Kick-off: robot arm for cement laboratories

Cement laboratories carry sample cups by hand between presses, furnaces and analysers, day and night. They want a floor-mounted six-axis robot arm with a two-finger gripper to do it. The control cabinet exists and stands apart.

What it must do:
- Carry 12 kg, gripper included, at a reach of 1.85 m to the wrist centre. The load's centre may lie 100 mm in front of the tool flange and 50 mm off its axis.
- Serve machines all round it, so the base needs a full turn. The wrist bends at least 100 degrees each way, so that a cup can be tipped out.
- Move the three main axes at 150 degrees a second and the wrist axes at 300.
- Reach into machines: fingertips at least 400 mm beyond the tool flange.
- Set cups into nests that leave 2 mm all round.

Limits:
- Under 400 kg complete with its floor mounting and tool.
- Floor space 800 mm wide and 1,000 mm deep, plugs and their cables included.
- Supply through the cabinet: 400 V, 3.4 kW; 24 V; air at 6 bar.
- Tool flange to ISO 9409-1-40-4-M6.
- Indoors, in abrasive cement dust, round the clock.
- It holds its load when power fails and still knows its position afterwards. A trapped person can be freed by hand at any axis, but no single failed contact may let an axis drop.

We expect to build 400 a year. This is a premium product: a stopped laboratory costs the customer more than the arm does, so reliability comes before price, though tooling must pay back at that volume.

We machine and assemble in house. Regional suppliers offer moulding, forging, sheet work, casting in iron and light alloys, gear cutting, heat treatment, extrusion, circuit boards and cable assembly, and we buy drives and bearings from catalogues.

**Design reasoning**

**What the stretched arm asks of each joint**

The worst static case is the arm level and straight. I estimate the links at 52 kg (lower arm), 40 kg (elbow with its motors), 12 kg (forearm) and 8 kg (wrist). With the load's centre 1.89 m from the shoulder, the moments are 222 + 230 + 353 + 159 + 133, about 1,100 N m. The elbow sees 116 + 53 + 63 = 232 N m. The load's centre lies √(185² + 50²) = 192 mm from the bend axis, which therefore sees 12 × 9.81 × 0.192 = 23 N m, and roll the same when the wrist is bent square. Turn sees 12 × 9.81 × 0.05 = 6 N m.

Weight puts no torque on the swivel, only inertia does: about 170 kg m² stretched.

**One arm, carried on one side**

Lengths come first. The shoulder stands 150 mm in front of the swivel axis, the lower arm is 900, and the forearm is 795 with an offset of 115. That gives 150 + 900 + √(795² + 115²) = 1,853 mm.

A fork round the shoulder and elbow would take most of the tilting load off the bearings, but the forearm could then not fold past the arm. I hang the lower arm on one side, on the main bearings of the reducers, and bring the elbow housing back over the middle plane, so the forearm still lies in one plane with the swivel axis. A spring balancer would relieve the shoulder, but it adds mass and dusty pivots, and a catalogue drive carries 1,100 N m without it.

**Shoulder and elbow drives**

A 2.8 kW motor of 11 N m drives a 141:1 cycloidal reducer: 1,551 N m before losses, rated at 1,300 for the axis. The reducer is rated at 1,600; its maker must also allow the drive's peak of 3,300. The brake holds 20 × 141 = 2,820 N m. The elbow has 4.6 N m through 125:1, rated at 480, and its brake holds 875.

Twelve M12 screws join arm and shoulder reducer. At 43 kN each and a friction of 0.15 they hold 5.7 kN m, against a peak of 3.3. Thirteen M8 at the elbow hold about 1.6 kN m against 1.2.

Overtravel ends on 20 mm polyurethane pads, two degrees beyond the range. They sit on blocks cast on the arm, so their small screws take none of the blow.

**A full turn with the harness inside**

A motor in line with the swivel is simplest, but it fills the centre, and the harness would have to wind round the outside. I put the motor 140 mm off the axis, with a 27:113 spur pair onto a hollow 33:1 reducer, 138:1 in all. The harness rises through a tube of 52 mm bore, 47 at the bushes in its ends. The peak of 2,900 N m gives 2,900 / 170 = 17 rad/s², so 150 degrees a second takes about 0.15 s, leaving out the rotor's inertia.

A fixed stop would cost some of the full turn. Instead a pin hangs from the turret and leans 16 degrees when it meets a lug on the base. It locks about 6 mm past centre at a radius of 178, or 2 degrees beyond ±180.

**Wrist motors behind the elbow**

Motors at the wrist save two long shafts. But the two for bend and turn weigh 3.6 kg and would add 3.6 × 9.81 × 0.8 = 28 N m at the elbow, and they would thicken the part that enters the machines. All three sit at the elbow. Roll goes through a 10:1 gearhead and a 17:87 pair. Bend runs down a hollow shaft, turn down a shaft inside it.

In the wrist each shaft drives a 28:52 spur pair and a 10:43 bevel pair. Bend is 57.8:1 in all, so 1.6 N m gives 92 before losses. I rate it at 60 against the 23 needed. Turn is 50.3:1, rated at 30. Roll is rated at 70.

The bevels have straight teeth, which can be milled and then lapped in pairs. Spiral teeth would run more quietly and share load better. I estimate 1,140 MPa on the flanks at rated torque; this needs an endurance test.

**Play at the fingertips**

Bend play adds up as 1.4 arcmin from 0.02 mm at the bevels, 2.5 from 0.08 mm at the wrist spurs and 0.4 from 0.06 mm in the gear case. That is 4.3 arcmin, or 0.7 mm at the fingertips, 565 mm away. To get there, the bevels are shimmed and the drive motors shift in their seats before they are tightened. Wrist centres 0.11 mm too wide would add 2.5 arcmin, or 0.4 mm.

**Iron below, aluminium above**

Base, turret and lower arm are ductile iron; elbow, forearm and wrist castings are A356. In the same shape, iron would weigh 2.6 times as much just where the shoulder has to lift it. At 400 a year patterns and cores should pay, and welding these closed, ribbed shapes would leave long seams to straighten and machine. Sand casting asks for draft, core openings and machining stock: the lower arm's core leaves through four windows.

The arm is an 8 mm box. At its narrow end the side walls alone, 480 mm² each and 140 mm apart, carry the full shoulder peak at 3,300,000 / (140 × 480) = 49 MPa; notched ductile iron endures about 110.

Brackets and flat covers are cut by laser, which needs no tooling; the conduit straps are cut the same way and then formed on a multi-slide. Gears are 16MnCr5, hobbed or milled, then case-hardened. Shafts under seal lips are hardened and ground.

**Keeping dust out and oil in**

Lip seals close each turning joint, O-rings most of the spigots, and gaskets most of the covers. The cable tube stays open at its top, where the harness comes out into the turret. Fine dust would fall through it onto the boards in the base, so a 0.8 mm jet in the rear cover bleeds about 30 litres of air a minute into the base. Its 4 mm hose branches off the air supply at the cabinet. Through the 47 mm bush, 1,735 mm² with no harness in it, the air rises at 500,000 / 1,735 = 290 mm a second; a cement grain of 50 µm falls at about 210. Seals at both ends of the forearm shafts keep gear oil out of the dry tube between.

**Cables that twist and bend**

Three loose braids pass the swivel with 535 to 560 mm free. At 180 degrees that is up to 336 degrees a metre. The 4 mm cables bear it; the air hose is somewhat above the usual 300. Outside, conduits run up the arm in steel saddles and loop over the elbow.

**Freeing a trapped person, and remembering position**

Each of six brake buttons stands in series with one enabling button, so one stuck contact frees nothing. They switch 24 V from the cabinet. A battery keeps the measuring board counting turns. Witness marks at each zero allow a reset if it goes flat.

**Reaching into the machines**

A stainless tube between the flange and a bought gripper puts the fingertips 480 mm out. A gripper that air closes would drop the cup when the air fails, so a spring closes this one with at least 120 N and air opens it. Through its second hose the spring's side breathes from the valves' exhaust, not from the dust. The valves ride on the elbow, so a single air hose passes the three main axes.

**Build and service**

Swivel reducer, turret and base go together first, then the swivel motor, the shoulder reducer, its motor, the arm and the elbow housing with its drive. Forearm and wrist are built on the bench. The forearm slides onto a dowel and a diamond pin. The wrist slides on when the teeth at the front ends of the two forearm shafts stand in line. The harness, the motor cover and the rear cover with its boards come last. The conduits' clamps can be reached from outside.

**Check against the brief**

The model below still lacks eight things: more free length for the air hose, a faster winding in the large motors, the battery for the brake buttons, a hoist for freeing a person, power for the fastest lifts, a cover for the boards, a gripper with sealed slides and easier bends for the outer conduits. They must be settled before it is released.

- 12 kg at 1.85 m: met by torque for the load centre in the brief, 1,100 against 1,300 N m at the shoulder, on estimated masses. The fingers hold a cup 537 mm from the bend axis, where 12 kg would ask 63 N m of a rated 60, so the full load is allowed only near the flange. The gripper presses with 120 N, which at a friction of 0.2 holds 2 × 0.2 × 120 = 48 N, or 5 kg at rest. In motion the usual factor of four leaves 1.2 kg; anything heavier needs another gripper or a shape that hooks on. How heavy and hot the cups are is to be asked of the buyer, and fingers and gripper checked for it.
- Full turn: not yet met for the air hose. The joint has ±180, but at its ends the hose twists 180 / 0.545 = 330 degrees a metre, more than the usual 300. It needs 180 / 300 = 0.6 m free between its clips; where these can sit is still to be worked out, and the hose's life is to be tested.
- Wrist bend: the joint has ±120; with the tool conduit fitted, to be tested.
- Speeds: not yet met by the shoulder with the loaded arm level; the rest is to be tested. At 150 degrees a second the shoulder motor turns at 3,525 rpm, above the 2,430 at which 11 N m makes 2.8 kW. There 2.8 kW leaves 7.6 N m, or 1,070 at the axis before losses, against 1,100. Both large motors must be bought with a winding that still carries the level arm at that speed; it may draw more current, and whether the cabinet's drives can give that is still to be checked.
- Fingertips: met, 480 mm.
- Nests: to be tested. Bend play takes 0.7 of the 2 mm, or 1.1 at worst; roll and the large reducers add theirs, and the sum is still to be worked out.
- Mass: met by estimate, 355.5 kg, of which the steel floor plate is 65.
- Floor space: met, 650 mm wide and about 885 deep with the cables turned down.
- 3.4 kW: not yet met for lifting the loaded level arm at full speed; the rest is to be tested. The motors add up to 8.5 kW, so the controller limits the sum. Lifting the level arm at 150 degrees a second, or 2.62 rad/s, takes 1,100 × 2.62 = 2,900 W before losses; with the usual quarter lost in reducer, motor and drive, that is 2,900 / 0.75 = 3,900 W. The cabinet needs a capacitor store for such lifts, or the buyer must be asked for a stronger supply.
- 24 V and air at 6 bar: met; brakes, valves and gripper are bought for them.
- Tool flange: met, with four M6 and a 6 mm pin on a 40 mm circle, and pilots of 50 and 25 mm.
- Dust, round the clock: to be tested. The arm's gears and bearings are sealed, and air blows out through the open cable tube against fine dust. Grains above about 50 µm, and any dust while the air is off, can still fall into the base, where the boards are; these need a dust-tight cover. The gripper's slides aren't shown sealed, so a sealed make must be chosen. The life of bearings, gears and reducers is still to be worked out.
- Holding, memory and hand release: not yet met for hand release when the mains fail, nor for lifting the arm off someone; the rest is provided for, to be tested. The hand release works only while the cabinet supplies 24 V, so a battery there must take over the buttons' supply when the mains fail. All six brakes together draw 2 × 0.75 + 0.5 + 3 × 0.3 = 2.9 A; which battery the cabinet has room for is still to be worked out. With its brake freed the loaded level arm sinks, and raising it at the wrist takes 1,100 / 1.7 = 650 N, so a hoist must be provided. The brakes hold the arm, and the gripper's spring holds the cup without air or current. Fingers that stand open then close; if they have caught someone, they pull apart by hand against the spring's 120 to 160 N.
- Cost: not costed; whether the tooling pays back at 400 a year is to be worked out from quotes.

Trade-offs I accept: over the connector box the lower arm would meet the rear cover at about +127 degrees, so the controller stops it at +120 there. The tool conduit allows far less roll and turn than the joints have; the controller's limits for it are still to be worked out. Rolling the forearm also moves bend and turn, which the controller corrects.

One more point stays open: the outer conduits bend tighter than is usual and would be wear parts. They need wider loops or a more flexible make.

design.py (build123d, millimetres) builds the pieces and their assembly, and ends with product, the parts list, where each made piece names the folder of its shop programs. Its other words: bodies: what moves as one, the first standing still; joins: how the copies of a body hold; joints: a tree, each at 0 in the pose drawn; stops: copies that meet at the end of a range; couples: gears, screws, belts and cables; followers: pushed along until they touch; order: each copy with the way it comes from, and how far; show: about six seconds of the product at work; stands: false if it is held, hung or bolted down; mounted: what a wall, door or bench holds; pushed: stays until it is moved on; yearly: how many are made in a year; spec: the ratings, loads, sizes and flows of such a product; turn: leaves its place by turning; drives: what moves each axis; tools: tool points with their payload; harnesses: wires and cables with their ends, holds and runs, cut to length; tolerances: datums, sizes and fits that matter, by piece. Part 1 of 5:

FILE: design.py
"""Six-axis laboratory robot, 12 kg at 1.85 m, with valve bracket and sample gripper."""
import math
from collections import namedtuple
from functools import cache

from build123d import *


X, Y, Z = Vector(1, 0, 0), Vector(0, 1, 0), Vector(0, 0, 1)
ON_FLOOR, UNDER_FLOOR = (Align.CENTER, Align.CENTER, Align.MIN), (Align.CENTER, Align.CENTER, Align.MAX)

# ---------------------------------------------------------------- standards
PITCH = {3: 0.5, 4: 0.7, 5: 0.8, 6: 1, 8: 1.25, 10: 1.5, 12: 1.75, 16: 2, 20: 2.5}  # ISO 261, coarse
CLEARANCE = {3: 3.4, 4: 4.5, 5: 5.5, 6: 6.6, 8: 9, 10: 11, 12: 13.5, 16: 17.5}  # ISO 273, medium
COUNTERBORE = {4: 8, 5: 10, 6: 11, 8: 15, 10: 18, 12: 20, 16: 36}
CAP_HEAD = {3: (5.5, 2.5), 4: (7, 3), 5: (8.5, 4), 6: (10, 5), 8: (13, 6), 10: (16, 8), 12: (18, 10), 16: (24, 14)}  # ISO 4762: head, key
BUTTON_HEAD = {4: (7.6, 2.5), 5: (9.5, 3), 6: (10.5, 4), 8: (14, 5)}  # ISO 7380; ISO 10642 takes the same keys
SUNK_HEAD = 2.24  # ISO 10642, times the thread
CAP, BUTTON, SUNK = "ISO4762", "ISO7380", "ISO10642"
KEY_DEPTH = {3: (1.8, 1.4), 4: (2.5, 1.8), 5: (3, 2.3), 6: (3.5, 2.8)}  # DIN 6885: in the shaft, in the hub
DRILL_POINT = 140
PRESSURE_ANGLE = 20
BEVEL_BACKLASH = 0.01  # off each wheel's teeth; the pairs are lapped together and set by shims
DRAFT, POCKET_DRAFT = 1.5, 2.5
STOCK = 3  # on cast faces that are machined
PRINT = 35  # length of a core print
LEAD_IN = 0.5
RING_LEAD, RING_LEAD_ANGLE = 1.5, 20  # ISO 3601-2: the cone by which an O-ring enters its bore
RING_FLARE = RING_LEAD * math.tan(math.radians(RING_LEAD_ANGLE))
LIP_LEAD_ANGLE = 15  # DIN 3760: the cone by which a shaft enters a lip seal
PRESS, PLAY = 0.03, 0.04
DRAW = 0.4  # a shaft or a cap's flange stops this far short, so that its screws clamp the rings
NIP = 0.01  # a stack of rings is ground this much longer than its measured room, so that it is tight when the joint is shut
PILOT_PLAY = 0.02  # spigots of motors and reducers: h6 in H7
PIN_PRESS = 0.02  # a diamond pin's shank: r6 in H7
DOWEL_POSITION = 0.03  # ISO 1101: the zone in which a dowel hole lies
GASKET_T = 0.8
SHIM_T = 1  # each shim is ground to its measured stack, from 0.5 to 1.5 and within 0.01
MARK_D, MARK_DEPTH = 3, 1.5  # a pair of witness marks meets at the zero of each axis


# ---------------------------------------------------------------- kinds of feature
# at: where it enters the piece; out: the way that the tool comes from.
Holes = namedtuple("Holes", "at out d depth kind through", defaults=("drill", False))  # drill, tap, ream, flat or sink
Seat = namedtuple("Seat", "at out d depth cored fit sealed", defaults=(0, False, False))  # a bore, opened from the cored diameter; sealed: an O-ring enters it
Pad = namedtuple("Pad", "at out d high inner", defaults=(0,))  # a round face, cleared to that height
Flat = namedtuple("Flat", "at out along length width high")  # an open face
Pocket = namedtuple("Pocket", "at out along circles depth")  # its outline runs round the circles
Undercut = namedtuple("Undercut", "at out d width mouth", defaults=(0,))  # a scallop behind a face, or a chamber behind a narrower mouth
BackSeat = namedtuple("BackSeat", "at out d width lead flare")  # a seat behind a narrower bore; at: its open end, which has a lead-in; out: toward its shoulder
Lead = namedtuple("Lead", "at out d sealed", defaults=(False,))  # the lead-in of a bore that is cut from its other end
Groove = namedtuple("Groove", "at out d")  # in a face, for an O-ring of that mean diameter


def circle_of(centre, across, up, d, angles):
    """Points on a bolt circle; angles count from across toward up."""
    return [Vector(centre) + (across * math.cos(math.radians(a)) + up * math.sin(math.radians(a))) * d / 2 for a in angles]


def spaced(count, first=0.0):
    return [first + 360 * k / count for k in range(count)]


def polar(radius, angle):
    return radius * math.cos(math.radians(angle)), radius * math.sin(math.radians(angle))


def tap_drill(d):
    return round(d - PITCH[d] + 0.01, 1)


def lip_lead(small, track):
    """The length of the cone that leads up to a seal's track."""
    return (track - small) / 2 / math.tan(math.radians(LIP_LEAD_ANGLE))


def point(frame, *p):
    return (frame * Pos(*p)).position


def way(frame, *v):
    return point(frame, *v) - frame.position


def stand(at, z, x=None):
    """The place of a piece whose own z points along z."""
    return Plane(at, x_dir=x, z_dir=z).location


def mark(at, out):
    return Holes([Vector(at) + out], out, MARK_D, MARK_DEPTH + 1)


class Bolts(namedtuple("Bolts", "at out d length grip head", defaults=(CAP,))):
    """A set of screws. at: where they enter the tapped face; grip: from there to under the heads."""

    def clear(self, sunk=0.0):
        """Clearance holes, counterbored from that far above the heads' seat."""
        seats = [Vector(p) + self.out * self.grip for p in self.at]
        holes = [Holes(seats, self.out, CLEARANCE[self.d], self.grip, "drill", True)]
        if self.head == SUNK:
            return holes + [Holes(seats, self.out, SUNK_HEAD * self.d, SUNK_HEAD * self.d / 2, "sink")]
        return [Holes([p + self.out * sunk for p in seats], self.out, COUNTERBORE[self.d], sunk, "flat")] * bool(sunk) + holes

    def tapped(self, through=0.0):
        return [Holes(self.at, self.out, self.d, through or math.ceil(self.length - self.grip + 1.5 * PITCH[self.d]), "tap", bool(through))]

    def moved(self, frame):
        return self._replace(at=[point(frame, p) for p in self.at], out=way(frame, self.out))

    def places(self):
        return [stand(Vector(p) + self.out * self.grip, self.out) for p in self.at]


class Turned:
    """A round piece. Steps are (diameter, from, to) or single corners (diameter, at), measured along its axis in the link; drilled names the bores that stay as drilled; recesses are grooves in the bore."""

    def __init__(self, axis, outside, inside=(), grooves=(), edge=LEAD_IN, drilled=(), recesses=()):
        self.start, self.edge, self.drilled = outside[0][1], edge, drilled
        self.outside, self.inside = ([(step[0], z - self.start) for step in steps for z in step[1:]] for steps in (outside, inside))
        self.grooves, self.recesses = ([(d, a - self.start, b - self.start) for d, a, b in cuts] for cuts in (grooves, recesses))
        self.length = self.outside[-1][1]
        self.place = axis * Pos(0, 0, self.start)

    def corners(self):
        """The half section as (radius, z), with a lead-in chamfer on each square outer corner."""
        bore = self.inside or [(0, 0), (0, self.length)]
        loop = [Vector(d / 2, z) for d, z in self.outside + bore[::-1]]
        loop = [p for p, q in zip(loop, loop[1:] + loop[:1]) if (p - q).length > 1e-6]
        out = []
        for before, here, after in zip(loop[-1:] + loop, loop, loop[1:] + loop[:1]):
            a, b = here - before, after - here
            size = min(self.edge, 0.4 * a.length, 0.4 * b.length)
            square = a.normalized().cross(b.normalized()).Z > 0.999 and here.X > 0 and size > 0.1 and 2 * here.X not in self.drilled
            out += [here - a.normalized() * size, here + b.normalized() * size] if square else [here]
        return [(p.X, p.Y) for p in out]

    def section(self):
        with BuildSketch(Plane.XZ) as half:
            Polygon(*self.corners(), align=None)
            for d, a, b in self.grooves:
                with Locations((d / 2, a)):
                    Rectangle(d, b - a, align=Align.MIN, mode=Mode.SUBTRACT)
            for d, a, b in self.recesses:
                with Locations((0, a)):
                    Rectangle(d / 2, b - a, align=Align.MIN, mode=Mode.SUBTRACT)
        return half.sketch

    def own(self, features):
        return within(self.place, features)


def within(place, features):
    """Features given in a link, as a piece at that place sees them."""
    back = place.inverse()
    seen = [f._replace(at=[point(back, p) for p in f.at] if isinstance(f.at, list) else point(back, f.at), out=way(back, f.out)) for f in features]
    return [f._replace(along=way(back, f.along)) if "along" in f._fields else f for f in seen]


class Spur(namedtuple("Spur", "module teeth start end backlash")):
    """The backlash is the pair's, and half of it comes off each gear's teeth."""

    @property
    def span(self):
        return self.start, self.end

    @property
    def tip(self):
        return self.module * (self.teeth + 2)

    def centres(self, other):
        return self.module * (self.teeth + other.teeth) / 2

    def meshing(self, wheel, bearing, turned=0.0):
        """How far this gear is turned to mesh with a wheel from which it lies at that bearing."""
        return bearing + 180 + (180 + (bearing - turned) * wheel.teeth) / self.teeth


class Bevel(namedtuple("Bevel", "module teeth mate shift toe")):
    """Straight stub teeth with the apex at the origin; toe is the share of the heel's size at which the gaps end."""

    @property
    def cone(self):
        return math.atan2(self.teeth, self.mate)

    def heel(self, height, across=0.0):
        """A point of the back cone, so many modules above the pitch line."""
        return Vector(self.module * (self.teeth / 2 + height * math.cos(self.cone)), across, self.module * (self.mate / 2 - height * math.sin(self.cone)))

    @property
    def tip(self):
        return self.heel(0.8 + self.shift)

    def unrolled(self, cone):
        """How far round the axis a spherical involute has come when it reaches that cone."""
        base = math.asin(math.sin(self.cone) * math.cos(math.radians(PRESSURE_ANGLE)))
        return math.acos(math.cos(cone) / math.cos(base)) / math.sin(base) - math.acos(math.tan(base) / math.tan(cone)) if cone > base else 0

    def flank(self, steps=12):
        """One side of a gap at the heel, from its root to just over the tips."""
        half_gap = (math.pi / 2 - 2 * self.shift * math.tan(math.radians(PRESSURE_ANGLE)) + BEVEL_BACKLASH / self.module) / self.teeth
        points = [self.heel(self.shift - 1 + 1.9 * k / steps) for k in range(steps + 1)]
        return [p.rotate(Axis.Z, math.degrees(half_gap + self.unrolled(math.atan2(p.X, p.Z)) - self.unrolled(self.cone))) for p in points]


def half_tooth(teeth, radius, thinner):
    """Half the angle that an involute tooth fills at a radius; radius and thinning are given in modules."""
    pressure = math.radians(PRESSURE_ANGLE)
    local = math.acos(min(1, teeth / 2 * math.cos(pressure) / radius))
    return (math.pi / 2 - thinner) / teeth + math.tan(pressure) - pressure - math.tan(local) + local


class Key(namedtuple("Key", "shaft width length middle")):
    """DIN 6885 A, on the +x side of its shaft."""

    def seat(self, piece):
        reach = (self.length - self.width) / 2
        return [Pocket((self.shaft / 2, 0, self.middle - piece.start), X, Z, [(-reach, 0, self.width / 2), (reach, 0, self.width / 2)], KEY_DEPTH[self.width][0])]

    def place(self, piece):
        return piece.place * stand((self.shaft / 2 - KEY_DEPTH[self.width][0], 0, self.middle - piece.start), X, Z)

    @property
    def reach(self):
        return self.shaft / 2 + KEY_DEPTH[self.width][1]


def filleted(corners):
    """The circles that round a polygon's corners (x, y, radius), anticlockwise; a hollow corner's radius comes out negative."""
    circles = []
    for before, here, after in zip(corners[-1:] + corners, corners, corners[1:] + corners[:1]):
        a, b = (Vector(here[:2]) - Vector(before[:2])).normalized(), (Vector(after[:2]) - Vector(here[:2])).normalized()
        centre = Vector(here[:2]) + (b - a) * here[2] / abs(a.cross(b).Z)
        circles.append((centre.X, centre.Y, math.copysign(here[2], a.cross(b).Z)))
    return circles


def rectangle(x0, x1, y0, y1, radius):
    return [(x0, y0, radius), (x1, y0, radius), (x1, y1, radius), (x0, y1, radius)]


def oblong(*sizes):
    return filleted(rectangle(*sizes))


def both_sides(corners):
    return corners + [(-x, y, radius) for x, y, radius in corners[::-1]]


def grown(circles, by):
    return [(x, y, r + by) for x, y, r in circles]


def tangents(circles):
    """The straight stretches of an outline that runs anticlockwise round circles."""
    lines = []
    for (x0, y0, r0), (x1, y1, r1) in zip(circles, circles[1:] + circles[:1]):
        angle = math.atan2(y1 - y0, x1 - x0) - math.acos((r0 - r1) / math.hypot(x1 - x0, y1 - y0))
        normal = Vector(math.cos(angle), math.sin(angle))
        lines.append((Vector(x0, y0) + normal * r0, Vector(x1, y1) + normal * r1))
    return lines


def radial(angle):
    """A direction across the arm's hinges; the angle counts from +x toward +z."""
    return Vector(*polar(1, angle)).rotate(Axis.X, 90)


def side(y):
    """A plane across the arm's hinges: its sketch is in x and z, and its normal points to the near side."""
    return Plane.XZ.offset(-y)


# ---------------------------------------------------------------- axes and pose
PLATE_D, PLATE_T, PLATE_CHAMFER = 650, 25, 1
SHOULDER_X, SHOULDER_Z = 150, 445
ARM_LENGTH, FOREARM_Z, FOREARM_LENGTH, FLANGE_X = 900, 115, 795, 85
POSE = {"swivel": -135, "shoulder": -34, "elbow": 42, "roll": 0, "bend": -8.05, "turn": 0}  # at this bend the teeth of front stub and inner pinion stand in line, and the wrist slides on
TRAVEL = {"swivel": (-180, 180), "shoulder": (-95, 155), "elbow": (-180, 75), "roll": (-400, 400), "bend": (-120, 120), "turn": (-400, 400)}

TURRET = Pos(0, 0, PLATE_T)
BASE = TURRET * Rot(0, 0, -POSE["swivel"])
ARM = TURRET * Pos(SHOULDER_X, 0, SHOULDER_Z) * Rot(0, POSE["shoulder"], 0)
ELBOW = ARM * Pos(0, 0, ARM_LENGTH) * Rot(0, POSE["elbow"], 0)
FOREARM = ELBOW * Pos(0, 0, FOREARM_Z)
WRIST = FOREARM * Pos(FOREARM_LENGTH, 0, 0)
HAND = WRIST * Rot(0, POSE["bend"], 0)
UPRIGHT, ALONG, FARWARD, NEARWARD = Location(), Plane.YZ.location, stand((0, 0, 0), Y, X), Plane.XZ.location

# ---------------------------------------------------------------- bought drives
Motor = namedtuple("Motor", "square length flange corner circle bolt spigot shaft shaft_length key tap")
BIG_MOTOR = Motor(130, 284, 14, 12, 145, 8, 110, 22, 58, Key(22, 6, 40, -33), 8)
ELBOW_MOTOR = Motor(100, 180, 10, 7, 115, 6, 95, 19, 45, Key(19, 6, 28, -28), 6)
WRIST_MOTOR = Motor(60, 140, 7, 3, 70, 5, 50, 11, 25, Key(11, 4, 14, -16), 4)
GEARHEAD = Motor(60, 70, 70, 3, 70, 5, 50, 14, 30, Key(14, 5, 20, -18), 5)
SPIGOT_H, SPIGOT_RING, SHAFT_SHOULDER = 5, 3, 6  # from a motor's flange
SOCKET_BACK, SOCKET_H = 30, 10  # a motor's two sockets: from its tail, and above its side
Reducer = namedtuple("Reducer", "flange flange_t spigot spigot_length nose output reach pilot input bore input_end ratio")
REDUCER_1 = Reducer(272, 25, 234, 49, 220, 196, 28, 120, 90, 66, 51, 33)
REDUCER_2 = Reducer(238, 26, 190, 48, 190, 178, 60, 40, 44, BIG_MOTOR.shaft, 62, 141)
REDUCER_3 = Reducer(176, 16, 140, 24, 130, 110, 52, 40, 36, ELBOW_MOTOR.shaft, 33, 125)
PILOT_H, REDUCER_RING_Z = 5, 8
GEARHEAD_RATIO = 10
Bearing = namedtuple("Bearing", "bore outside width")
B30202, B6003, B7202, B71808, B71905 = Bearing(15, 35, 11.75), Bearing(17, 35, 10), Bearing(15, 35, 11), Bearing(40, 52, 7), Bearing(25, 42, 9)
CONE_WIDTH, CUP_WIDTH = 11, 10  # a 30202's rings (ISO 355); its whole width runs from the cone's back to the cup's
RACE_TAPER = 0.09  # of a 30202's races, from their middle to each face
ROLL_BEARING, SHAFT_BEARING, FRONT_BEARING, NEEDLE_BEARING = Bearing(80, 100, 10), Bearing(30, 42, 7), Bearing(35, 47, 7), Bearing(12, 16, 10)
TUBE_SEAL, ROLL_SEAL, TILT_SEAL, SPINDLE_SEAL = Bearing(60, 75, 8), Bearing(85, 100, 9), Bearing(95, 110, 6), Bearing(30, 42, 7)  # DIN 3760
STUB_SEAL, FRONT_SEAL, NEEDLE_SEAL = Bearing(30, 47, 7), Bearing(35, 52, 7), Bearing(12, 16, 3)  # they part the oil of gear case and wrist from the dry forearm
CORD, CORD_DEPTH, CORD_WIDTH = 1.5, 1.2, 2  # O-rings and their grooves
PLUG_D, PLUG_LENGTH, PLUG_HEAD = 12, 10, 22  # oil plugs
MOTOR_AMPS, BRAKE_OHMS = (7, 7, 3.5, 1.5, 1.5, 1.5), (32, 32, 48, 80, 80, 80)
CLIP_W, CLIP_T, CLIP_REACH = 12, 2, 9  # P-clips: band, lining and tab, from the screw to the run's side
CLIP_BOLT = Bolts([(0, 0, 0)], Z, 5, 10, CLIP_T, BUTTON)

# ---------------------------------------------------------------- base
BASE_TOP, BASE_DECK, BASE_FLOOR = 134, 112, 12
DRUM = [(0, -STOCK, 0), (207, -STOCK, 0), (203, 102, 14), (140, 121, 4), (138, BASE_TOP + STOCK, 0), (0, BASE_TOP + STOCK, 0)]  # radius, z, fillet
HATCH_D, HATCH_SEAT, HATCH_DEPTH = 230, 272, 6
DRUM_ROOM = [(0, -STOCK, 0), (HATCH_D / 2, -STOCK, 0), (HATCH_D / 2 - 1, 18, 0), (140, 18, 0), (150, BASE_FLOOR, 0), (194, BASE_FLOOR, 8),
             (191, 93, 10), (136, BASE_DECK - STOCK, 0), (0, BASE_DECK - STOCK, 0)]
RIB_ANGLES, RIB_W, RIB_R, RIB_TOP, RIB_HOLE_R = [22.5 * k for k in range(-6, 7)], 20, 188, 129, 174
FOOT_ANGLES, FOOT_CIRCLE, FOOT_W, FOOT_R, FOOT_H = spaced(3), 500, 88, 280, 40
GUSSET_T, GUSSET_TOP = 12, 122
FOOT_WEB, FOOT_WEB_H = [(-246, 160, 8), (-130, 160, 8), (-170, 210, 8)], 24  # from each rear foot to the box
BOX_W, BOX_TOP, BOX_FACE, BOX_WALL = 336, 178, -271, 10
BOX_BEVEL = [(BOX_W / 2, BOX_TOP - 12, 8), (BOX_W / 2 - 20, BOX_TOP, 8)]  # along the top edges of box and cover
BOX_SLOPE = [(-190, BOX_TOP), (-124, 95)]
PIN_SWEEP = 202  # the box keeps clear of the stop pin
BOX_MOUTH = (280, 14, 160)  # width, sill, head
FOOT_BOLTS = Bolts(circle_of((0, 0, 0), X, Y, FOOT_CIRCLE, FOOT_ANGLES), Z, 16, 60, FOOT_H + 1)
FOOT_WASHER = Bearing(17, 30, 3)  # ISO 7089
FOOT_SEAT = FOOT_BOLTS.grip - FOOT_WASHER.width
SLEEVE_D, SLEEVE_DEPTH = 25, 6
GUIDE_SLEEVE = Turned(UPRIGHT, [(SLEEVE_D - PLAY, -SLEEVE_DEPTH, SLEEVE_DEPTH)], [(17, -SLEEVE_DEPTH, SLEEVE_DEPTH)])
ANCHOR_D, ANCHORS = 22, circle_of((0, 0, PLATE_T), X, Y, 330, spaced(6, 30))
LEVELLING_HOLES = circle_of((0, 0, PLATE_T), X, Y, 360, spaced(3, 60))
PLATE_CUTS = {"anchors": [Holes(LEVELLING_HOLES, Z, 8, PLATE_T, "tap", True), Holes(ANCHORS, Z, ANCHOR_D, PLATE_T, "drill", True), Holes(ANCHORS, Z, 40, 20, "sink")],
              "feet": within(Pos(0, 0, -PLATE_T), [Holes(FOOT_BOLTS.at[1:], Z, SLEEVE_D, SLEEVE_DEPTH, "flat"), *FOOT_BOLTS.tapped(PLATE_T)])}
SHEET_T, BRACKET_T, LAMP_T, HANGER_T = 1.9, 3.04, 4.76, 19.05  # 14 gauge, 11 gauge, 3/16 and 3/4 inch
HATCH_BOLTS = Bolts(circle_of((0, 0, HATCH_DEPTH), X, Y, 252, spaced(6)), -Z, 5, 10, GASKET_T + SHEET_T, BUTTON)
CARRIER_BOLTS = Bolts(circle_of((0, 0, BASE_TOP), X, Y, 160, spaced(9)), -Z, 12, 40, BASE_TOP - BASE_DECK)
TUBE_FLANGE, TUBE_BORE, TUBE_TOP, DECK_T = 6, 52, 252, BASE_TOP - BASE_DECK - PILOT_H - 1
TUBE_RING_Z = BASE_TOP + 8  # its O-ring seals in the reducer's carrier
TUBE_BOLTS = Bolts(circle_of((0, 0, BASE_DECK), X, Y, 75, spaced(3)), -Z, 5, 16, TUBE_FLANGE)
BARB_D, BARB_Z, BARB_RECESS = TUBE_BORE + 0.8, 9.2, (9, 13)  # each bush's barb snaps into a recess, so far from the tube's end
TUBE_RECESSES = [(BARB_D + 0.2, *sorted(mouth + inward * z for z in BARB_RECESS)) for mouth, inward in ((BASE_DECK - TUBE_FLANGE, 1), (TUBE_TOP, -1))]
CABLE_TUBE = Turned(UPRIGHT, [(87, BASE_DECK - TUBE_FLANGE, BASE_DECK), (TUBE_SEAL.bore, BASE_DECK, TUBE_TOP)], [(TUBE_BORE, BASE_DECK - TUBE_FLANGE, TUBE_TOP)],
                    [(TUBE_SEAL.bore - 2 * CORD_DEPTH, TUBE_RING_Z - CORD_WIDTH / 2, TUBE_RING_Z + CORD_WIDTH / 2)], edge=1.5, recesses=TUBE_RECESSES)
CABLE_BUSH = Turned(UPRIGHT, [(58, -4, 0), (BARB_D, 0, BARB_Z + 1), (TUBE_BORE - 0.6, 14)], [(53, -4), (49, -2.5), (47, 1, 12), (49, 14)],
                    [(TUBE_BORE + 3 * PRESS, 0, BARB_Z)])  # the harness slides on it at each end of the tube
STOP_BLOCK = (50, 64, 9.53)  # the black plate on the box
PIN_LEAN, STOP_LUG_X, STOP_LUG_TOP, STOP_LUG_W = 16, (-212, -163), 176, 10  # the turret's stop pin swings aside on this lug, and locks 2 degrees past each end of the swivel
STOP_BOLT = Bolts([(-232, 62, BOX_TOP - 2)], Z, 8, 20, STOP_BLOCK[2], SUNK)
DRAIN_ANGLE, DRAIN_FALL, DRAIN_RING, DRAIN_HOSE_D = 100, 28, 15, 8  # a hose leads the oil from under the swivel reducer to the plug
DRAIN, DRAIN_PORT = circle_of((0, 0, RIB_TOP - 12), X, Y, 368, [DRAIN_ANGLE]), circle_of((0, 0, BASE_TOP), X, Y, 160, [DRAIN_ANGLE])
FITTING_THREAD, FITTING_H, DRAIN_BOSS = 10, 16, 22
DRAIN_OUT = way(Rot(0, 0, DRAIN_ANGLE), -radial(DRAIN_FALL))
DRAIN_FITTINGS = [stand(DRAIN_PORT[0] - Z * (BASE_TOP - BASE_DECK), -Z), stand(DRAIN[0] - Z * 16 + DRAIN_OUT * DRAIN_BOSS, DRAIN_OUT)]
COVER_FLANGE = 8
COVER_BOLTS = Bolts([(BOX_FACE, y, z) for y in (-157, 157) for z in (18, 138)], -X, 5, 16, COVER_FLANGE - 2)
FIXTURE_HOLES = [p + Z * STOCK for p in CARRIER_BOLTS.at]  # pilots, which are opened up for the carrier's screws
FOOT_FIXTURE_HOLES = [point(Rot(0, 0, angle), 266, y, FOOT_H) for angle in FOOT_ANGLES for y in (-21, 21)]
BASE_CLIPS = [Pos(-205, y, BASE_FLOOR) for y in (12, 56)]  # robot harness, tool cable
EARTH_LUG_T, EARTH_WASHER, EARTH_FACE_D, EARTH_BOSS = 1, Bearing(6.4, 11, 0.7), 20, (22, 26)  # the ring lug lies on a bare spot face, under a toothed washer
EARTH_BOLT = Bolts([(-247, -70, 28)], -X, 6, 12, EARTH_LUG_T + EARTH_WASHER.width, BUTTON)
BASE_CUTS = {
    "fixture": [Holes(FOOT_FIXTURE_HOLES, Z, CLEARANCE[6], FOOT_H + STOCK, "drill", True), Holes(FIXTURE_HOLES, Z, CLEARANCE[6], BASE_TOP - BASE_DECK + 2 * STOCK, "drill", True)],
    "under": [Flat((0, 0, 0), -Z, X, 600, 540, STOCK), Pad((0, 0, HATCH_DEPTH), -Z, HATCH_SEAT, HATCH_DEPTH, HATCH_D - 6),
              *HATCH_BOLTS.tapped(12), Holes(FOOT_BOLTS.at[1:], -Z, SLEEVE_D, SLEEVE_DEPTH + 1, "flat"),
              Holes(FOOT_BOLTS.at, -Z, CLEARANCE[FOOT_BOLTS.d], FOOT_H, "drill", True), Holes([point(clip, 0, 0, -BASE_FLOOR) for clip in BASE_CLIPS], -Z, CLIP_BOLT.d, BASE_FLOOR, "tap", True)],
    "top": [Pad((0, 0, BASE_TOP), Z, 290, STOCK), Seat((0, 0, BASE_TOP), Z, TUBE_SEAL.bore + 2, BASE_TOP - BASE_DECK + 1),
            Seat((0, 0, BASE_TOP), Z, REDUCER_1.pilot, PILOT_H + 1, TUBE_SEAL.bore, True), Holes(CARRIER_BOLTS.at, Z, CLEARANCE[12], CARRIER_BOLTS.grip, "drill", True),
            FOOT_BOLTS._replace(grip=FOOT_SEAT).clear(4)[0], Holes(circle_of((0, 0, RIB_TOP), X, Y, 2 * RIB_HOLE_R, RIB_ANGLES), Z, 8, 12, "tap"),
            Holes([p + Z * DECK_T for p in TUBE_BOLTS.at], Z, TUBE_BOLTS.d, DECK_T, "tap", True),
            Seat(Vector(STOP_BOLT.at[0]) + Z * 2, Z, 76, 2), *STOP_BOLT.tapped(BOX_WALL), Holes([p + Z * 3 for p in DRAIN], Z, 36, 3, "flat"), Holes(DRAIN, Z, PLUG_D, 14, "tap"),
            Holes(DRAIN_PORT, Z, DRAIN_RING + 1, CORD_DEPTH, "flat"), Holes(DRAIN_PORT, Z, FITTING_THREAD, BASE_TOP - BASE_DECK, "tap", True)],
    "heads": [Seat((0, 0, BASE_DECK - STOCK - 1), -Z, 190, STOCK + 1)],
    "jig": [Holes([DRAIN_FITTINGS[1].position], DRAIN_OUT, tap_drill(FITTING_THREAD), DRAIN_BOSS), Holes([DRAIN_FITTINGS[1].position], DRAIN_OUT, FITTING_THREAD, 11, "tap"),
            mark((0, -150, RIB_TOP), Z)],
    "rear": [Flat((BOX_FACE + GASKET_T, 0, BOX_TOP / 2), -X, Y, BOX_W + 10, BOX_TOP + 10, 3 * STOCK), *COVER_BOLTS.tapped(),
             Holes([Vector(EARTH_BOLT.at[0]) - X * STOCK], -X, EARTH_FACE_D, STOCK, "flat"), *EARTH_BOLT.tapped()]}

# ---------------------------------------------------------------- rear cover, in the base's frame
PANEL_X, PANEL_T, COVER_W, COVER_WALL, COVER_SILL = -355, 6, 300, 6, 4
VISOR_X, VISOR_Z, BORDER_X, BORDER_Z, BORDER_W = -378, 160, -340, 146, 14
VISOR = both_sides([(BOX_W / 2 - BORDER_W, VISOR_Z, 3), (BOX_W / 2 - BORDER_W, BORDER_Z, 5), (BOX_W / 2, BORDER_Z, 5), *BOX_BEVEL])
COVER_JOINT = both_sides([(BOX_W / 2 - 2, COVER_SILL, 10), *[(y - 2, z - 1, r) for y, z, r in BOX_BEVEL]])
HEAVY_SOCKETS = [(PANEL_X, 96, 66), (PANEL_X, -12, 66)]  # tool signals, motor power: size 10 B
HEAVY_HOLES, HEAVY_CUTOUT, HEAVY_FLANGE, HEAVY_BODY = (83, 32), (66, 35), (93, 43, 4), (73, 43)
HEAVY_SOCKET_H, HEAVY_HOOD_H, HEAVY_GLAND_H, HEAVY_INSERT = 24, 60, 30, 16
ROUND_SOCKET, ROUND_HOLES, ROUND_CUTOUT, ROUND_SOCKET_H, ROUND_PLUG_H = (PANEL_X, -108, 76), 20, 20, 18, 58  # M23
BLEED_JET, BLEED_THREAD, BLEED = 0.8, 5, stand((PANEL_X, -77, 76), -X, Y)  # its air leaves the base through the cable tube, against the dust
SOCKET_BOLTS = Bolts([(x, y + a * HEAVY_HOLES[0] / 2, z + b * HEAVY_HOLES[1] / 2) for x, y, z in HEAVY_SOCKETS for a in (-1, 1) for b in (-1, 1)], -X, 4, 10, HEAVY_FLANGE[2])
ROUND_BOLTS = Bolts([Vector(ROUND_SOCKET) + Vector(0, a, b) * ROUND_HOLES / 2 for a in (-1, 1) for b in (-1, 1)], -X, 3, 8, 3)
BOARD_SIZE, BOARD_HOLES, BOARD_T, BOARD_HOLE_D = (124, 54), (104, 26), 1.6, 4.3
PANEL_PLATE, BOARD_Z, MEASURING_Y, BRAKE_Y = (118, 40), 128, 74, -70
STANDOFF = (7, 12)  # across flats, length
BOARD_X = PANEL_X + PANEL_T + STANDOFF[1]
BOARD_POSTS = [(y + a * BOARD_HOLES[0] / 2, BOARD_Z + b * BOARD_HOLES[1] / 2) for y in (MEASURING_Y, BRAKE_Y) for a in (-1, 1) for b in (-1, 1)]
PANEL_BOLTS = Bolts([(PANEL_X + PANEL_T, y, z) for y, z in BOARD_POSTS], -X, 4, 14, PANEL_T + GASKET_T + SHEET_T, BUTTON)
BOARD_BOLTS = Bolts([(BOARD_X, y, z) for y, z in BOARD_POSTS], X, 4, 6, BOARD_T, BUTTON)
BUTTON_ROW, BUTTON_HOLE, BUTTON_SUNK = [14 * (k - 3) for k in range(7)], 11, 3  # one for each brake, and one that is held down with it; sunk behind a membrane
BUTTON_BODY, BUTTON_CAP_D, BUTTON_PINS = (10, 10, 10), 7, 5.08
BATTERY = (54, 18, 18)
BATTERY_AT = (PANEL_X + PANEL_T, -98, 32)
BATTERY_BOLTS = Bolts([Vector(BATTERY_AT) + Y * y for y in (-32, 32)], X, 4, 8, 3)
COVER_CUTS = {
    "joint": [Flat((BOX_FACE, 0, BOX_TOP / 2), X, Y, BOX_W + 10, BOX_TOP + 10, STOCK), Holes(COVER_BOLTS.at, X, CLEARANCE[COVER_BOLTS.d], COVER_BOLTS.grip, "drill", True)],
    "panel": [Pocket((PANEL_X - STOCK, 0, 0), -X, -Y, oblong(-COVER_W / 2 - 1, COVER_W / 2 + 1, -8, VISOR_Z - 4, 9), STOCK), COVER_BOLTS.clear(3)[0],
              *[Pocket(at, -X, Y, oblong(-HEAVY_CUTOUT[0] / 2, HEAVY_CUTOUT[0] / 2, -HEAVY_CUTOUT[1] / 2, HEAVY_CUTOUT[1] / 2, 5), PANEL_T + 1) for at in HEAVY_SOCKETS],
              Holes([ROUND_SOCKET], -X, ROUND_CUTOUT, PANEL_T, "drill", True), Holes([BLEED.position], -X, BLEED_THREAD, PANEL_T, "tap", True), *SOCKET_BOLTS.tapped(PANEL_T), *ROUND_BOLTS.tapped(PANEL_T),
              Holes([(PANEL_X, y, z) for y, z in BOARD_POSTS], -X, CLEARANCE[4], PANEL_T, "drill", True),
              Holes([(PANEL_X, BRAKE_Y + y, BOARD_Z) for y in BUTTON_ROW], -X, BUTTON_HOLE, PANEL_T, "drill", True),
              Holes([p - X * PANEL_T for p in BATTERY_BOLTS.at], -X, 4, PANEL_T, "tap", True)]}

# ---------------------------------------------------------------- conduit clamps
CONDUIT_D, TOOL_CABLE_D, TOOL_CONDUIT_D, TOOL_BUNDLE_D = 28, 16, 21, 10
CLAMP_W, CLAMP_LENGTH, CLAMP_CORNER, CLAMP_T = 20, 78, 6, 1.52  # a saddle of 16 gauge strip, which draws both conduits down on a pad
CLAMP_BORES = [(-8, CONDUIT_D), (14, TOOL_CABLE_D)]  # across the clamp; the runs lie along its x
CLAMP_SQUEEZE = 2  # the clamp's arch stands this much lower than its bores, so that it grips the conduits
GUIDE_W, GUIDE_PLAY, GUIDE_RISE = 16, 2.5, 14  # the conduits slide and swing in the saddle over the shoulder
CLAMP_BOLTS = Bolts([(0, y, 0) for y in (-33, 33)], Z, 5, 10, CLAMP_T, BUTTON)
CLAMP_PAD = oblong(-CLAMP_W / 2 - 3, CLAMP_W / 2 + 3, -CLAMP_LENGTH / 2 - 2, CLAMP_LENGTH / 2 + 2, 8)

# ---------------------------------------------------------------- turret
NECK_FACE, DECK_UNDER, DECK_TOP, MOTOR_1_FACE = BASE_TOP + REDUCER_1.reach, 237, 249, 303
SWIVEL_BACKLASH = 0.2  # takes 0.27 of centre error, run-out and growth in the quench, and is 0.2 arcmin at the axis
SWIVEL_TEETH, SWIVEL_PINION_TEETH = Spur(2, 113, 215, 231, SWIVEL_BACKLASH), Spur(2, 27, 214, 233, SWIVEL_BACKLASH)
MOTOR_1_X = -SWIVEL_TEETH.centres(SWIVEL_PINION_TEETH)
NECK = [(0, 148, 0), (139, NECK_FACE - STOCK, 0), (147, 192, 30), (146, 240, 10), (0, 252, 0)]
GEAR_ROOM = [(0, NECK_FACE - PRINT, 0), (113, NECK_FACE - PRINT + 6, 0), (113, 186, 0), (120, 194, 0), (120, 226, 0), (119, DECK_UNDER - 2, 0), (0, DECK_UNDER - 2, 0)]
PINION_ROOM = [(0, 210, 0), (34, 211, 3), (34, 262, 0), (48, 280, 0), (48, MOTOR_1_FACE + PRINT, 0), (0, MOTOR_1_FACE + PRINT + 3, 0)]
PEDESTAL = filleted([(-213, MOTOR_1_FACE + 5, 4), (-213, 258, 20), (-178, 199, 20), (-50, 199, 20), (-50, MOTOR_1_FACE + 5, 4)])
TURRET_HALF, RING_R = 70, 136
COLUMN = [(-42, 228, 16), (120, 232, 20), (196, 282, 34), (SHOULDER_X, SHOULDER_Z, RING_R), (-28, 408, 30)]
COLUMN_STEP, COLUMN_STEP_H = [(-24, 340, 8), (44, 340, 8), (30, 460, 8), (-24, 414, 8)], 7  # the near face is raised inside its edge
RING_PAD = oblong(140, 200, 556, 587, 5)  # on top of the shoulder's ring
TUNNEL = filleted([(-78, DECK_TOP, 12), (38, DECK_TOP, 16), (38, 316, 16), (-36, 316, 12), (-78, 280, 14)])
COLUMN_POCKET = [(-28, 342, 12), (30, 342, 12), (0, 408, 10), (-26, 408, 12)]
NOSE_POCKET = [(64, 262, 12), (112, 262, 12), (112, 306, 12), (64, 310, 12)]
MOTOR_2_ROOM, SHOULDER_WALL, RING_FAR = 116, 20, 16  # radius, thickness, far edge
BUTTRESS = [(-41, 229, 15), (119, 233, 19), (195, 283, 33), (222, 340, 16), (-20, 410, 30)]  # behind the column
TUNNEL_WALL, TUNNEL_MOUTH = 10, oblong(-12, 32, 274, 310, 14)  # the harness leaves for the arm
HAUNCH, HAUNCH_AT = [(10, 236, 0), (125, 236, 0), (125, 243, 0), (94, 254, 30), (76, 293, 26), (10, 299, 0)], Pos(-28, -14, 0)  # the back of the cable trough sweeps up to the column
TROUGH_BACK, TROUGH_SPAN = [(112, 262, 0), (134, 236, 30), (145, 207, 0), (175, 207, 0), (175, 262, 0)], (195, 292)  # hollowed out of the neck between these angles
TROUGH_ROWS = [(195, 180, 243), (212, 180, 255), (229, 181, 262), (242, 187, 258), (253, 194, 252), (263, 197, 250),
               (272, 194, 256), (281, 183, 252), (291, 162, 242), (304, 128, 232)]  # angle round the neck, radius and height of the lip
TROUGH_BEAD_OUT = 188  # beyond this radius the bead comes out from under the roll
TROUGH_LIP, TROUGH_BEAD, TROUGH_ROOT, TROUGH_FLOOR, TROUGH_WALL = 10, 6, 85, 211, 9
TROUGH_DRAINS = circle_of((0, 0, TROUGH_FLOOR + 10), X, Y, 306, (238, 253, 268))
TROUGH_PRINT = filleted([(-138, 192, 8), (108, 192, 8), (108, 286, 8), (-193, 286, 8), (-193, 230, 8), (-171, 201, 8)])
LUG_Y, LUG_RADII, TURRET_LUGS = -119, (123, 168), [(205, 229), (253, 275)]  # angles from +x toward +z
PIN_X, PIN_FACE, PIN_D, PIN_END, PIN_PIVOT = 178, 234, 34, 163, 276  # the stop pin hangs in a flared pocket
PIN_POCKET = (36, 46, 25)  # along the pivot, across, and above it
PIVOT_D, PIVOT_LENGTH, PIVOT_HEAD, PIVOT_THREAD = 16, 60, (24, 11), (12, 18)  # ISO 7379
PIVOT = stand((PIN_X - PIN_POCKET[0] / 2 - 3, 0, PIN_PIVOT), X)
STOP_PIN = Turned(Pos(PIN_X, 0, 0), [(PIN_D, PIN_END, PIN_PIVOT + PIVOT_D)], edge=1.5)
STOP_PIN_CUTS = STOP_PIN.own([Holes([(PIN_X + PIN_D / 2, 0, PIN_PIVOT)], X, PIVOT_D + 0.5, PIN_D, "drill", True)])
SHOULDER_MARK, ELBOW_MARK = 217, 37
TURRET_CLAMP = Pos(44, -143, 262) * Rot(0, 0, -66) * Rot(0, 4, 0)
TURRET_CLIP = stand((-104, TURRET_HALF - 1, 276), Y, X)
MOTOR_1 = stand((MOTOR_1_X, 0, MOTOR_1_FACE), Z, X)
MOTOR_2 = stand((SHOULDER_X, 0, SHOULDER_Z), Y, -Z)
GEARBOX_1, GEARBOX_2 = Pos(0, 0, NECK_FACE), stand((SHOULDER_X, -TURRET_HALF, SHOULDER_Z), Y, -Z)


def motor_bolts(motor, place, length):
    return Bolts(circle_of((0, 0, 0), X, Y, motor.circle, spaced(4, 45)), Z, motor.bolt, length, motor.flange).moved(place)


CASE_1_BOLTS = Bolts(circle_of((0, 0, NECK_FACE), X, Y, 253, spaced(16, 11.25)), -Z, 8, 30, 16)
CASE_2_BOLTS = Bolts(circle_of((SHOULDER_X, -TURRET_HALF, SHOULDER_Z), X, Z, 214, spaced(16, 11.25)), -Y, 10, 30, 15)
MOTOR_1_BOLTS, MOTOR_2_BOLTS = motor_bolts(BIG_MOTOR, MOTOR_1, 25), motor_bolts(BIG_MOTOR, MOTOR_2, 25)
LID_T, LID_CORNER = 6.35, 28
LID_BOLTS = Bolts([(a * x, a * y, BIG_MOTOR.length) for x, y in ((56, 30), (-56, 30), (0, 56)) for a in (-1, 1)], Z, 5, 16, LID_T, BUTTON)
DUCT = (84, 12, 16, 278)  # the cable duct along a large motor: width, height, from, to
TURRET_PLUGS = [(SHOULDER_X, 0, SHOULDER_Z + z) for z in (-82, 82)]
OIL_LEVEL = SWIVEL_TEETH.start + 5  # floods the reducer, and the teeth dip in it
SWIVEL_PLUGS = Holes([(-162, TURRET_HALF - 1, 286), (0, 147, OIL_LEVEL + PLUG_D / 2)], Y, PLUG_D, 32, "tap", True)  # filled at the upper until it runs from the lower
SWIVEL_SEAT = NECK_FACE + REDUCER_1.input_end
SWIVEL_WHEEL = Turned(UPRIGHT, [(100, SWIVEL_SEAT - 1.5, SWIVEL_TEETH.start), (SWIVEL_TEETH.tip, *SWIVEL_TEETH.span)],
                      [(REDUCER_1.input + PLAY, SWIVEL_SEAT - 1.5, SWIVEL_SEAT), (64, SWIVEL_SEAT, 224), (190, 224, SWIVEL_TEETH.end)])
SWIVEL_WHEEL_BOLTS = Bolts(circle_of((0, 0, SWIVEL_SEAT), X, Y, 78, spaced(8)), Z, 5, 20, 11)
SWIVEL_TURN = Rot(0, 0, SWIVEL_PINION_TEETH.meshing(SWIVEL_TEETH, 180))
BIG_WASHER, SMALL_WASHER = Bearing(8.4, 28, 3), Bearing(5.3, 15, 1.2)
SWIVEL_PINION = Turned(Pos(MOTOR_1_X, 0, 0) * SWIVEL_TURN, [(SWIVEL_PINION_TEETH.tip, *SWIVEL_PINION_TEETH.span), (42, SWIVEL_PINION_TEETH.end, MOTOR_1_FACE - SHAFT_SHOULDER)],
                       [(30, SWIVEL_PINION_TEETH.start, MOTOR_1_FACE - BIG_MOTOR.shaft_length), (BIG_MOTOR.shaft, MOTOR_1_FACE - BIG_MOTOR.shaft_length, MOTOR_1_FACE - SHAFT_SHOULDER)])
SWIVEL_PINION_BOLT = Bolts([(MOTOR_1_X, 0, MOTOR_1_FACE - BIG_MOTOR.shaft_length)], -Z, 8, 20, BIG_WASHER.width)

TURRET_CUTS = {
    "near": [Pad(GEARBOX_2.position, -Y, 244, 2 * STOCK, 170), Seat(GEARBOX_2.position, -Y, REDUCER_2.spigot, TURRET_HALF - SHOULDER_WALL, 90, True, sealed=True),
             Seat(MOTOR_2.position - Y * SHOULDER_WALL, -Y, BIG_MOTOR.spigot, SHOULDER_WALL + STOCK + 1, 90, True), *CASE_2_BOLTS.tapped()],
    "far": [Seat(MOTOR_2.position + Y * (STOCK + 1), Y, 204, STOCK + 1, 90), Lead(MOTOR_2.position, Y, BIG_MOTOR.spigot, sealed=True),
            *MOTOR_2_BOLTS.tapped(), Holes(TURRET_PLUGS, Y, PLUG_D, SHOULDER_WALL, "tap", True)],
    "under": [Pad((0, 0, NECK_FACE), -Z, 300, 3 * STOCK, 220), Seat((0, 0, NECK_FACE), -Z, REDUCER_1.spigot, 32, 222, True, sealed=True),
              Seat((0, 0, DECK_UNDER - 3), -Z, TUBE_SEAL.bore + 4, 24), Seat((0, 0, DECK_UNDER - 3), -Z, TUBE_SEAL.outside, TUBE_SEAL.width + 2, TUBE_SEAL.bore + 4, True),
              *CASE_1_BOLTS.tapped()],
    "nose": [Holes([point(PIVOT, 0, 0, PIVOT_LENGTH + 28)], X, COUNTERBORE[PIVOT_D], 28.5, "flat"), Holes([point(PIVOT, 0, 0, PIVOT_LENGTH)], X, PIVOT_D, PIVOT_LENGTH, "flat"),
             Holes([PIVOT.position], X, PIVOT_THREAD[0], PIVOT_THREAD[1] + 3, "tap")],
    "top": [Pocket((MOTOR_1_X, 0, MOTOR_1_FACE + 6), Z, X, oblong(-84, 68, -82, 82, 9), 6), Seat(MOTOR_1.position, Z, BIG_MOTOR.spigot, SPIGOT_H + 2, 92, True, sealed=True), *MOTOR_1_BOLTS.tapped()],
    "jig": [Holes(TROUGH_DRAINS, Z, CLEARANCE[6], 10 + TROUGH_WALL, "drill", True), *CLAMP_BOLTS.moved(TURRET_CLAMP).tapped(), *CLIP_BOLT.moved(TURRET_CLIP).tapped(), SWIVEL_PLUGS,
            mark((0, -142, NECK_FACE + 8), -Y), mark(Vector(SHOULDER_X, LUG_Y, SHOULDER_Z) + radial(SHOULDER_MARK) * (LUG_RADII[0] + 10), -Y)]}

# ---------------------------------------------------------------- lower arm
ARM_BACK, ARM_PARTING, ARM_FACE, ARM_WALL = -122, -150, -212, 8
ARM_ROWS = [(0, 104, 70), (884, 74, 56)]  # z, half width, half width of the face
Hub = namedtuple("Hub", "z radius back seat floor rim tongue recess")
SHOULDER_HUB = Hub(0, 111, -110, -TURRET_HALF - REDUCER_2.reach, -160, -176, 62, 196)
ELBOW_FACE = -96
ELBOW_HUB = Hub(ARM_LENGTH, 79, -124, ELBOW_FACE - REDUCER_3.reach, -176, -194, 34, 134)
ARM_SLOT, ARM_OVAL = (57, 92, 32), (856, 70, 40)  # z, width, height
ARM_WINDOWS = [(330, 60, 110), (600, 56, 110)]  # on the inner side, for the core
ARM_BOSSES, BOSS_D, BOSS_Y = [(60, 630), (60, 402), (64, 205), (-48, 400), (-42, 192), (48, 158)], 24, -217
BOSS_TOPS = [Vector(x, BOSS_Y, z) for x, z in ARM_BOSSES]
ARM_HOLES = Holes([(x, ARM_FACE, z) for x, z in ((-52, 616), (26, 458), (-18, 164))], -Y, 6, ARM_WALL + 2, "tap", True)  # for the user's cable ties
CLAMP_PAD_H = 7
ARM_CLAMPS = [stand((19, ARM_FACE - CLAMP_PAD_H, 118), -Y, (0.1, 0, -1)), stand((10, ARM_FACE - CLAMP_PAD_H, 758), -Y, (-0.55, 0, -1))]
ARM_TIE, TIE_MOUNT = stand((-18, ARM_FACE, 590), -Y, (0.22, 0, -1)), (14, 38, CLAMP_PAD_H)  # under the conduits, where they bend toward the upper clamp
TIE_BOLT = Bolts([(0, 0, 0)], Z, 5, 10, 3, BUTTON)
SHOULDER_BOLTS = Bolts(circle_of((0, SHOULDER_HUB.seat, 0), X, Z, 158, range(190, 351, 20)) + circle_of((0, SHOULDER_HUB.seat, 0), X, Z, 120, (65, 90, 115)), -Y, 12, 40, 22)
ELBOW_BOLTS = Bolts(circle_of((0, ELBOW_HUB.seat, ARM_LENGTH), X, Z, 94, [*range(0, 181, 20), 250, 270, 290]), -Y, 8, 35, 22)
DAMPER_T, DAMPER_GRIP, DAMPER_CORNER, BUFFER_ROOT = 20, 4, 2, ARM_BACK - 2


class Buffer(namedtuple("Buffer", "z middle half radii top")):
    """A block cast on the arm's back, with a pad on each flank; the pads meet the next link's lugs 2 degrees past the range."""

    def flank(self, hand, radius):
        """A point of the flank at the block's root, and the way out of it."""
        out = radial(self.middle + hand * (self.half + 90))
        return Vector(0, BUFFER_ROOT, self.z) + radial(self.middle + hand * self.half) * radius - out * DAMPER_T, out

    @property
    def block(self):
        inner, outer = self.radii[0] - 3, self.radii[1] + 3
        return filleted([(p.X, p.Z, 3) for p, _ in (self.flank(-1, inner), self.flank(-1, outer), self.flank(1, outer), self.flank(1, inner))])

    @property
    def pad(self):
        return self.radii[1] - self.radii[0], self.top - ARM_BACK - 2

    @property
    def bolts(self):
        return Bolts([(hand * self.pad[0] / 4, 0, 0) for hand in (-1, 1)], Z, 4, 12, DAMPER_GRIP, BUTTON)

    @property
    def places(self):
        lean, high = math.tan(math.radians(DRAFT)), (self.top + ARM_BACK) / 2 - BUFFER_ROOT
        return [stand(p + (Y - out * lean) * high, out + Y * lean, Y.cross(out)) for p, out in (self.flank(hand, sum(self.radii) / 2) for hand in (-1, 1))]


SHOULDER_BUFFER, ELBOW_BUFFER = Buffer(0, 90, 18, (127, 167), -90), Buffer(ARM_LENGTH, 270, 30, (97, 129), -107)
DAMPER_BOLTS = [buffer.bolts.moved(place) for buffer in (SHOULDER_BUFFER, ELBOW_BUFFER) for place in buffer.places]
PAD_X, PAD_Z, PAD_SIZE = 106, 247, (70, 32)  # the calibration pad on the arm's front, under its black cover
PAD_PLACE = Pos(PAD_X, ARM_PARTING, PAD_Z) * Rot(0, 0, -DRAFT) * stand((0, 1 - PAD_SIZE[1] / 2, 0), X, Z)
PAD_BOLT = Bolts([(0, 0, 0)], Z, 5, 12, LAMP_T, SUNK)
ARM_CUTS = {
    "inner": [*[cut for hub in (SHOULDER_HUB, ELBOW_HUB) for cut in (Seat((0, hub.back + STOCK, hub.z), Y, hub.recess, hub.back + STOCK - hub.seat),
                                                                    Seat((0, hub.seat, hub.z), Y, REDUCER_2.pilot, PILOT_H + 1, 0, True))]],
    "outer": [*SHOULDER_BOLTS.clear(10), *ELBOW_BOLTS.clear(8), *[hole for clamp in ARM_CLAMPS for hole in CLAMP_BOLTS.moved(clamp).tapped(ARM_WALL + CLAMP_PAD_H + 1)],
              *TIE_BOLT.moved(ARM_TIE).tapped(ARM_WALL + 1)],
    "bosses": [*[Holes([Vector(x, y, z) for x, z in ARM_BOSSES], out, tap_drill(8), 50, "drill", True) for y, out in ((ARM_BACK, Y), (BOSS_Y, -Y))], Holes(BOSS_TOPS, -Y, 8, 12, "tap"), ARM_HOLES],
    "stops": [*[hole for bolts in (*DAMPER_BOLTS, PAD_BOLT.moved(PAD_PLACE)) for hole in bolts.tapped()],
              *[mark(Vector(0, ARM_BACK - 10, hub.z) + radial(angle) * (hub.radius - 1), radial(angle)) for hub, angle in ((SHOULDER_HUB, SHOULDER_MARK), (ELBOW_HUB, ELBOW_MARK))]]}

# ---------------------------------------------------------------- elbow housing, motor cover and barrel
HOUSING_NEAR, HOUSING_FAR, HOUSING_PARTING, HOUSING_WALL = -93, 125, 16, 7
HOUSING_REAR, HOUSING_FRONT, HOUSING_TOP = -98, 145, 235
HOUSING = [(HOUSING_REAR - 4, -50, 20), (0, 0, 98), (HOUSING_FRONT + 4, 20, 20), (HOUSING_FRONT + 4, HOUSING_TOP - 20, 20), (HOUSING_REAR - 4, HOUSING_TOP - 20, 20)]
HOUSING_ROOM = [(-64, -45, 16), (0, 0, 89), (107, 12, 16), (108, HOUSING_TOP - 24, 16), (-64, HOUSING_TOP - 24, 16)]
REAR_WINDOW = (-70, 111, -40, 204, 20)
FRONT_MOUTH, REAR_MOUTH = oblong(-83, 111, 31, 205, 10), oblong(*REAR_WINDOW)  # in y and z
ELBOW_RING_R, ELBOW_LUG = 93, ((96, 142), (17, 58))
LUG_RECESS, LUG_RECESS_DEPTH, LUG_RIB, LUG_BOSS = ((111, 150), (25, 50)), 10, [(80, 111, 7), (126, 111, 7)], [(115, 68, 9)]
CAP_FACE, CAP_HOLE = HOUSING_FAR + 2, 144
BRACKET_Y = -102
BRACKET_BOLTS = Bolts([(-78, BRACKET_Y, 204), (-78, BRACKET_Y, 120), (92, BRACKET_Y, 204)], -Y, 8, 16, BRACKET_T, BUTTON)
GEARBOX_3 = stand((0, ELBOW_FACE, 0), Y, -Z)
ADAPTER_BACK = ELBOW_FACE + REDUCER_3.spigot_length
ADAPTER_FACE = ADAPTER_BACK + 18
MOTOR_3 = stand((0, ADAPTER_FACE, 0), Y, -Z)
MOTOR_ADAPTER = Turned(FARWARD, [(REDUCER_3.output + 2 - PLAY, ADAPTER_BACK - 3.5, ADAPTER_BACK), (138, ADAPTER_BACK, ADAPTER_FACE)],
                       [(50, ADAPTER_BACK - 3.5, ADAPTER_FACE - SPIGOT_H - 1), (ELBOW_MOTOR.spigot, ADAPTER_FACE - SPIGOT_H - 1, ADAPTER_FACE - RING_LEAD),
                        (ELBOW_MOTOR.spigot + 2 * RING_FLARE, ADAPTER_FACE)])
ADAPTER_RING = Seat((0, 0, REDUCER_3.spigot_length), Z, REDUCER_3.output + 2 + 2 * CORD_WIDTH, CORD_DEPTH)  # the reducer's rebate for an O-ring
ADAPTER_BOLTS = Bolts(circle_of((0, ADAPTER_BACK, 0), X, Z, 124, spaced(8, 22.5)), Y, 5, 20, 12)
CASE_3_BOLTS = Bolts(circle_of((0, ELBOW_FACE, 0), X, Z, 159, spaced(16, 11.25)), -Y, 8, 30, REDUCER_3.flange_t)
MOTOR_3_BOLTS = motor_bolts(ELBOW_MOTOR, MOTOR_3, 20)
MOTOR_CAP = Turned(FARWARD, [(174, CAP_FACE, CAP_FACE + 5), (148, CAP_FACE + 5, CAP_FACE + 11)], [(140, CAP_FACE, CAP_FACE + 7), (0, CAP_FACE + 7, CAP_FACE + 11)], edge=1)
CAP_BOLTS = Bolts(circle_of((0, CAP_FACE, 0), X, Z, 161, spaced(6)), Y, 5, 12, 5)
BARREL_FLANGE, BARREL_BOSS, BARREL_END, BARREL_D = 161, 176, 296, 155
BARREL_LEDGE = oblong(HOUSING_NEAR + 1, -60, 150, 168, 5)  # a rib from the barrel to its flange's near edge
BARREL_BOLTS = Bolts([(HOUSING_FRONT, y, z) for y in (-72, 16, 104) for z in (17, 218)], X, 8, 35, 20)
BARREL_DOWEL, BARREL_DOWEL_DEPTH, BARREL_DOWELS = (8, 20), 12, [(HOUSING_FRONT, -28, 218), (HOUSING_FRONT, 60, 17)]  # ISO 2338, tight in the housing
MOTOR_COVER_ROWS = [(HOUSING_REAR + STOCK, -93, 125, -70, 233, 20), (-108, -91, 123, -58, 232, 22), (-135, -82, 118, 42, 228, 28),
                    (-156, -62, 84, 64, 204, 28), (-167, -44, 56, 74, 120, 20)]  # x, y from and to, z from and to, corner
MOTOR_COVER_ROOM = [(HOUSING_REAR + STOCK, -84, 117, -60, 225, 14), (-103, -83, 116, -52, 224, 16), (-131, -76, 112, 47, 221, 22),
                    (-151, -57, 79, 69, 199, 22), (-161, -41, 53, 79, 118, 15)]
MOTOR_COVER_RIBS, MOTOR_COVER_RIB_H = [oblong(y - 4, y + 4, 136, 196, 3) for y in (-26, 6, 38)], 2.5  # on its sloping back
MOTOR_COVER_BOLTS = Bolts([(HOUSING_REAR, y, z) for y, z in ((-74, -50), (106, -50), (-80, 90), (-74, 216), (106, 216))], -X, 6, 16, 6)
ENTRY_ANGLE = -50.5
ENTRY_OUT = radial(ENTRY_ANGLE)
ENTRY, ENTRY_D = Vector(106, 16, -39), 40  # the harness goes in here
LAMP_ENTRY, LAMP_ENTRY_D = Vector(55, HOUSING_FAR, 185), 10
HOUSING_CLIPS = [stand((112, HOUSING_FAR, 130), Y, (1, 0, -0.5)), stand((110, HOUSING_FAR, 48), Y, (1, 0, -0.4))]  # tool conduit, tool cable
HOUSING_CUTS = {
    "near": [Pad(GEARBOX_3.position, -Y, 2 * ELBOW_RING_R + 2, STOCK, 130), Seat(GEARBOX_3.position, -Y, REDUCER_3.spigot, 28, 128, True, sealed=True), *CASE_3_BOLTS.tapped(),
             Holes([Vector(p) - Y * STOCK for p in BRACKET_BOLTS.at], -Y, 28, STOCK, "flat"), *BRACKET_BOLTS.tapped()],
    "far": [Pad((0, CAP_FACE - GASKET_T, 0), Y, 190, STOCK + GASKET_T, 130), Seat((0, CAP_FACE, 0), Y, CAP_HOLE, 20, 128), *CAP_BOLTS.tapped(),
            *[hole for clip in HOUSING_CLIPS for hole in CLIP_BOLT.moved(clip).tapped(HOUSING_WALL)], Holes([LAMP_ENTRY], Y, LAMP_ENTRY_D, HOUSING_WALL, "drill", True)],
    "front": [Flat((HOUSING_FRONT, HOUSING_PARTING, FOREARM_Z), X, Y, 230, 260, 3 * STOCK), *BARREL_BOLTS.tapped(), Holes(BARREL_DOWELS, X, BARREL_DOWEL[0], BARREL_DOWEL_DEPTH, "ream")],
    "rear": [Flat((HOUSING_REAR + GASKET_T, HOUSING_PARTING, 80), -X, Y, 230, 330, 3 * STOCK), *MOTOR_COVER_BOLTS.tapped()],
    "entry": [Seat(ENTRY + ENTRY_OUT * 4, ENTRY_OUT, ENTRY_D, 30)],
    "jig": [mark(Y * LUG_Y + radial(ELBOW_MARK) * (ELBOW_LUG[0][0] + 10), -Y)]}

# ---------------------------------------------------------------- wrist drives, in the forearm's frame
DRIVE_BACKLASH, MOTOR_FLOAT = 0.06, 0.25  # each drive shifts this far in its seat, and is screwed down with that backlash at the wheel's tightest place
WRIST_BACKLASH = 0.08  # on fixed, dowelled centres: takes 0.11 of error
ROLL_TEETH, ROLL_PINION_TEETH = Spur(1.5, 87, 148, 166, DRIVE_BACKLASH), Spur(1.5, 17, 147, 167, DRIVE_BACKLASH)
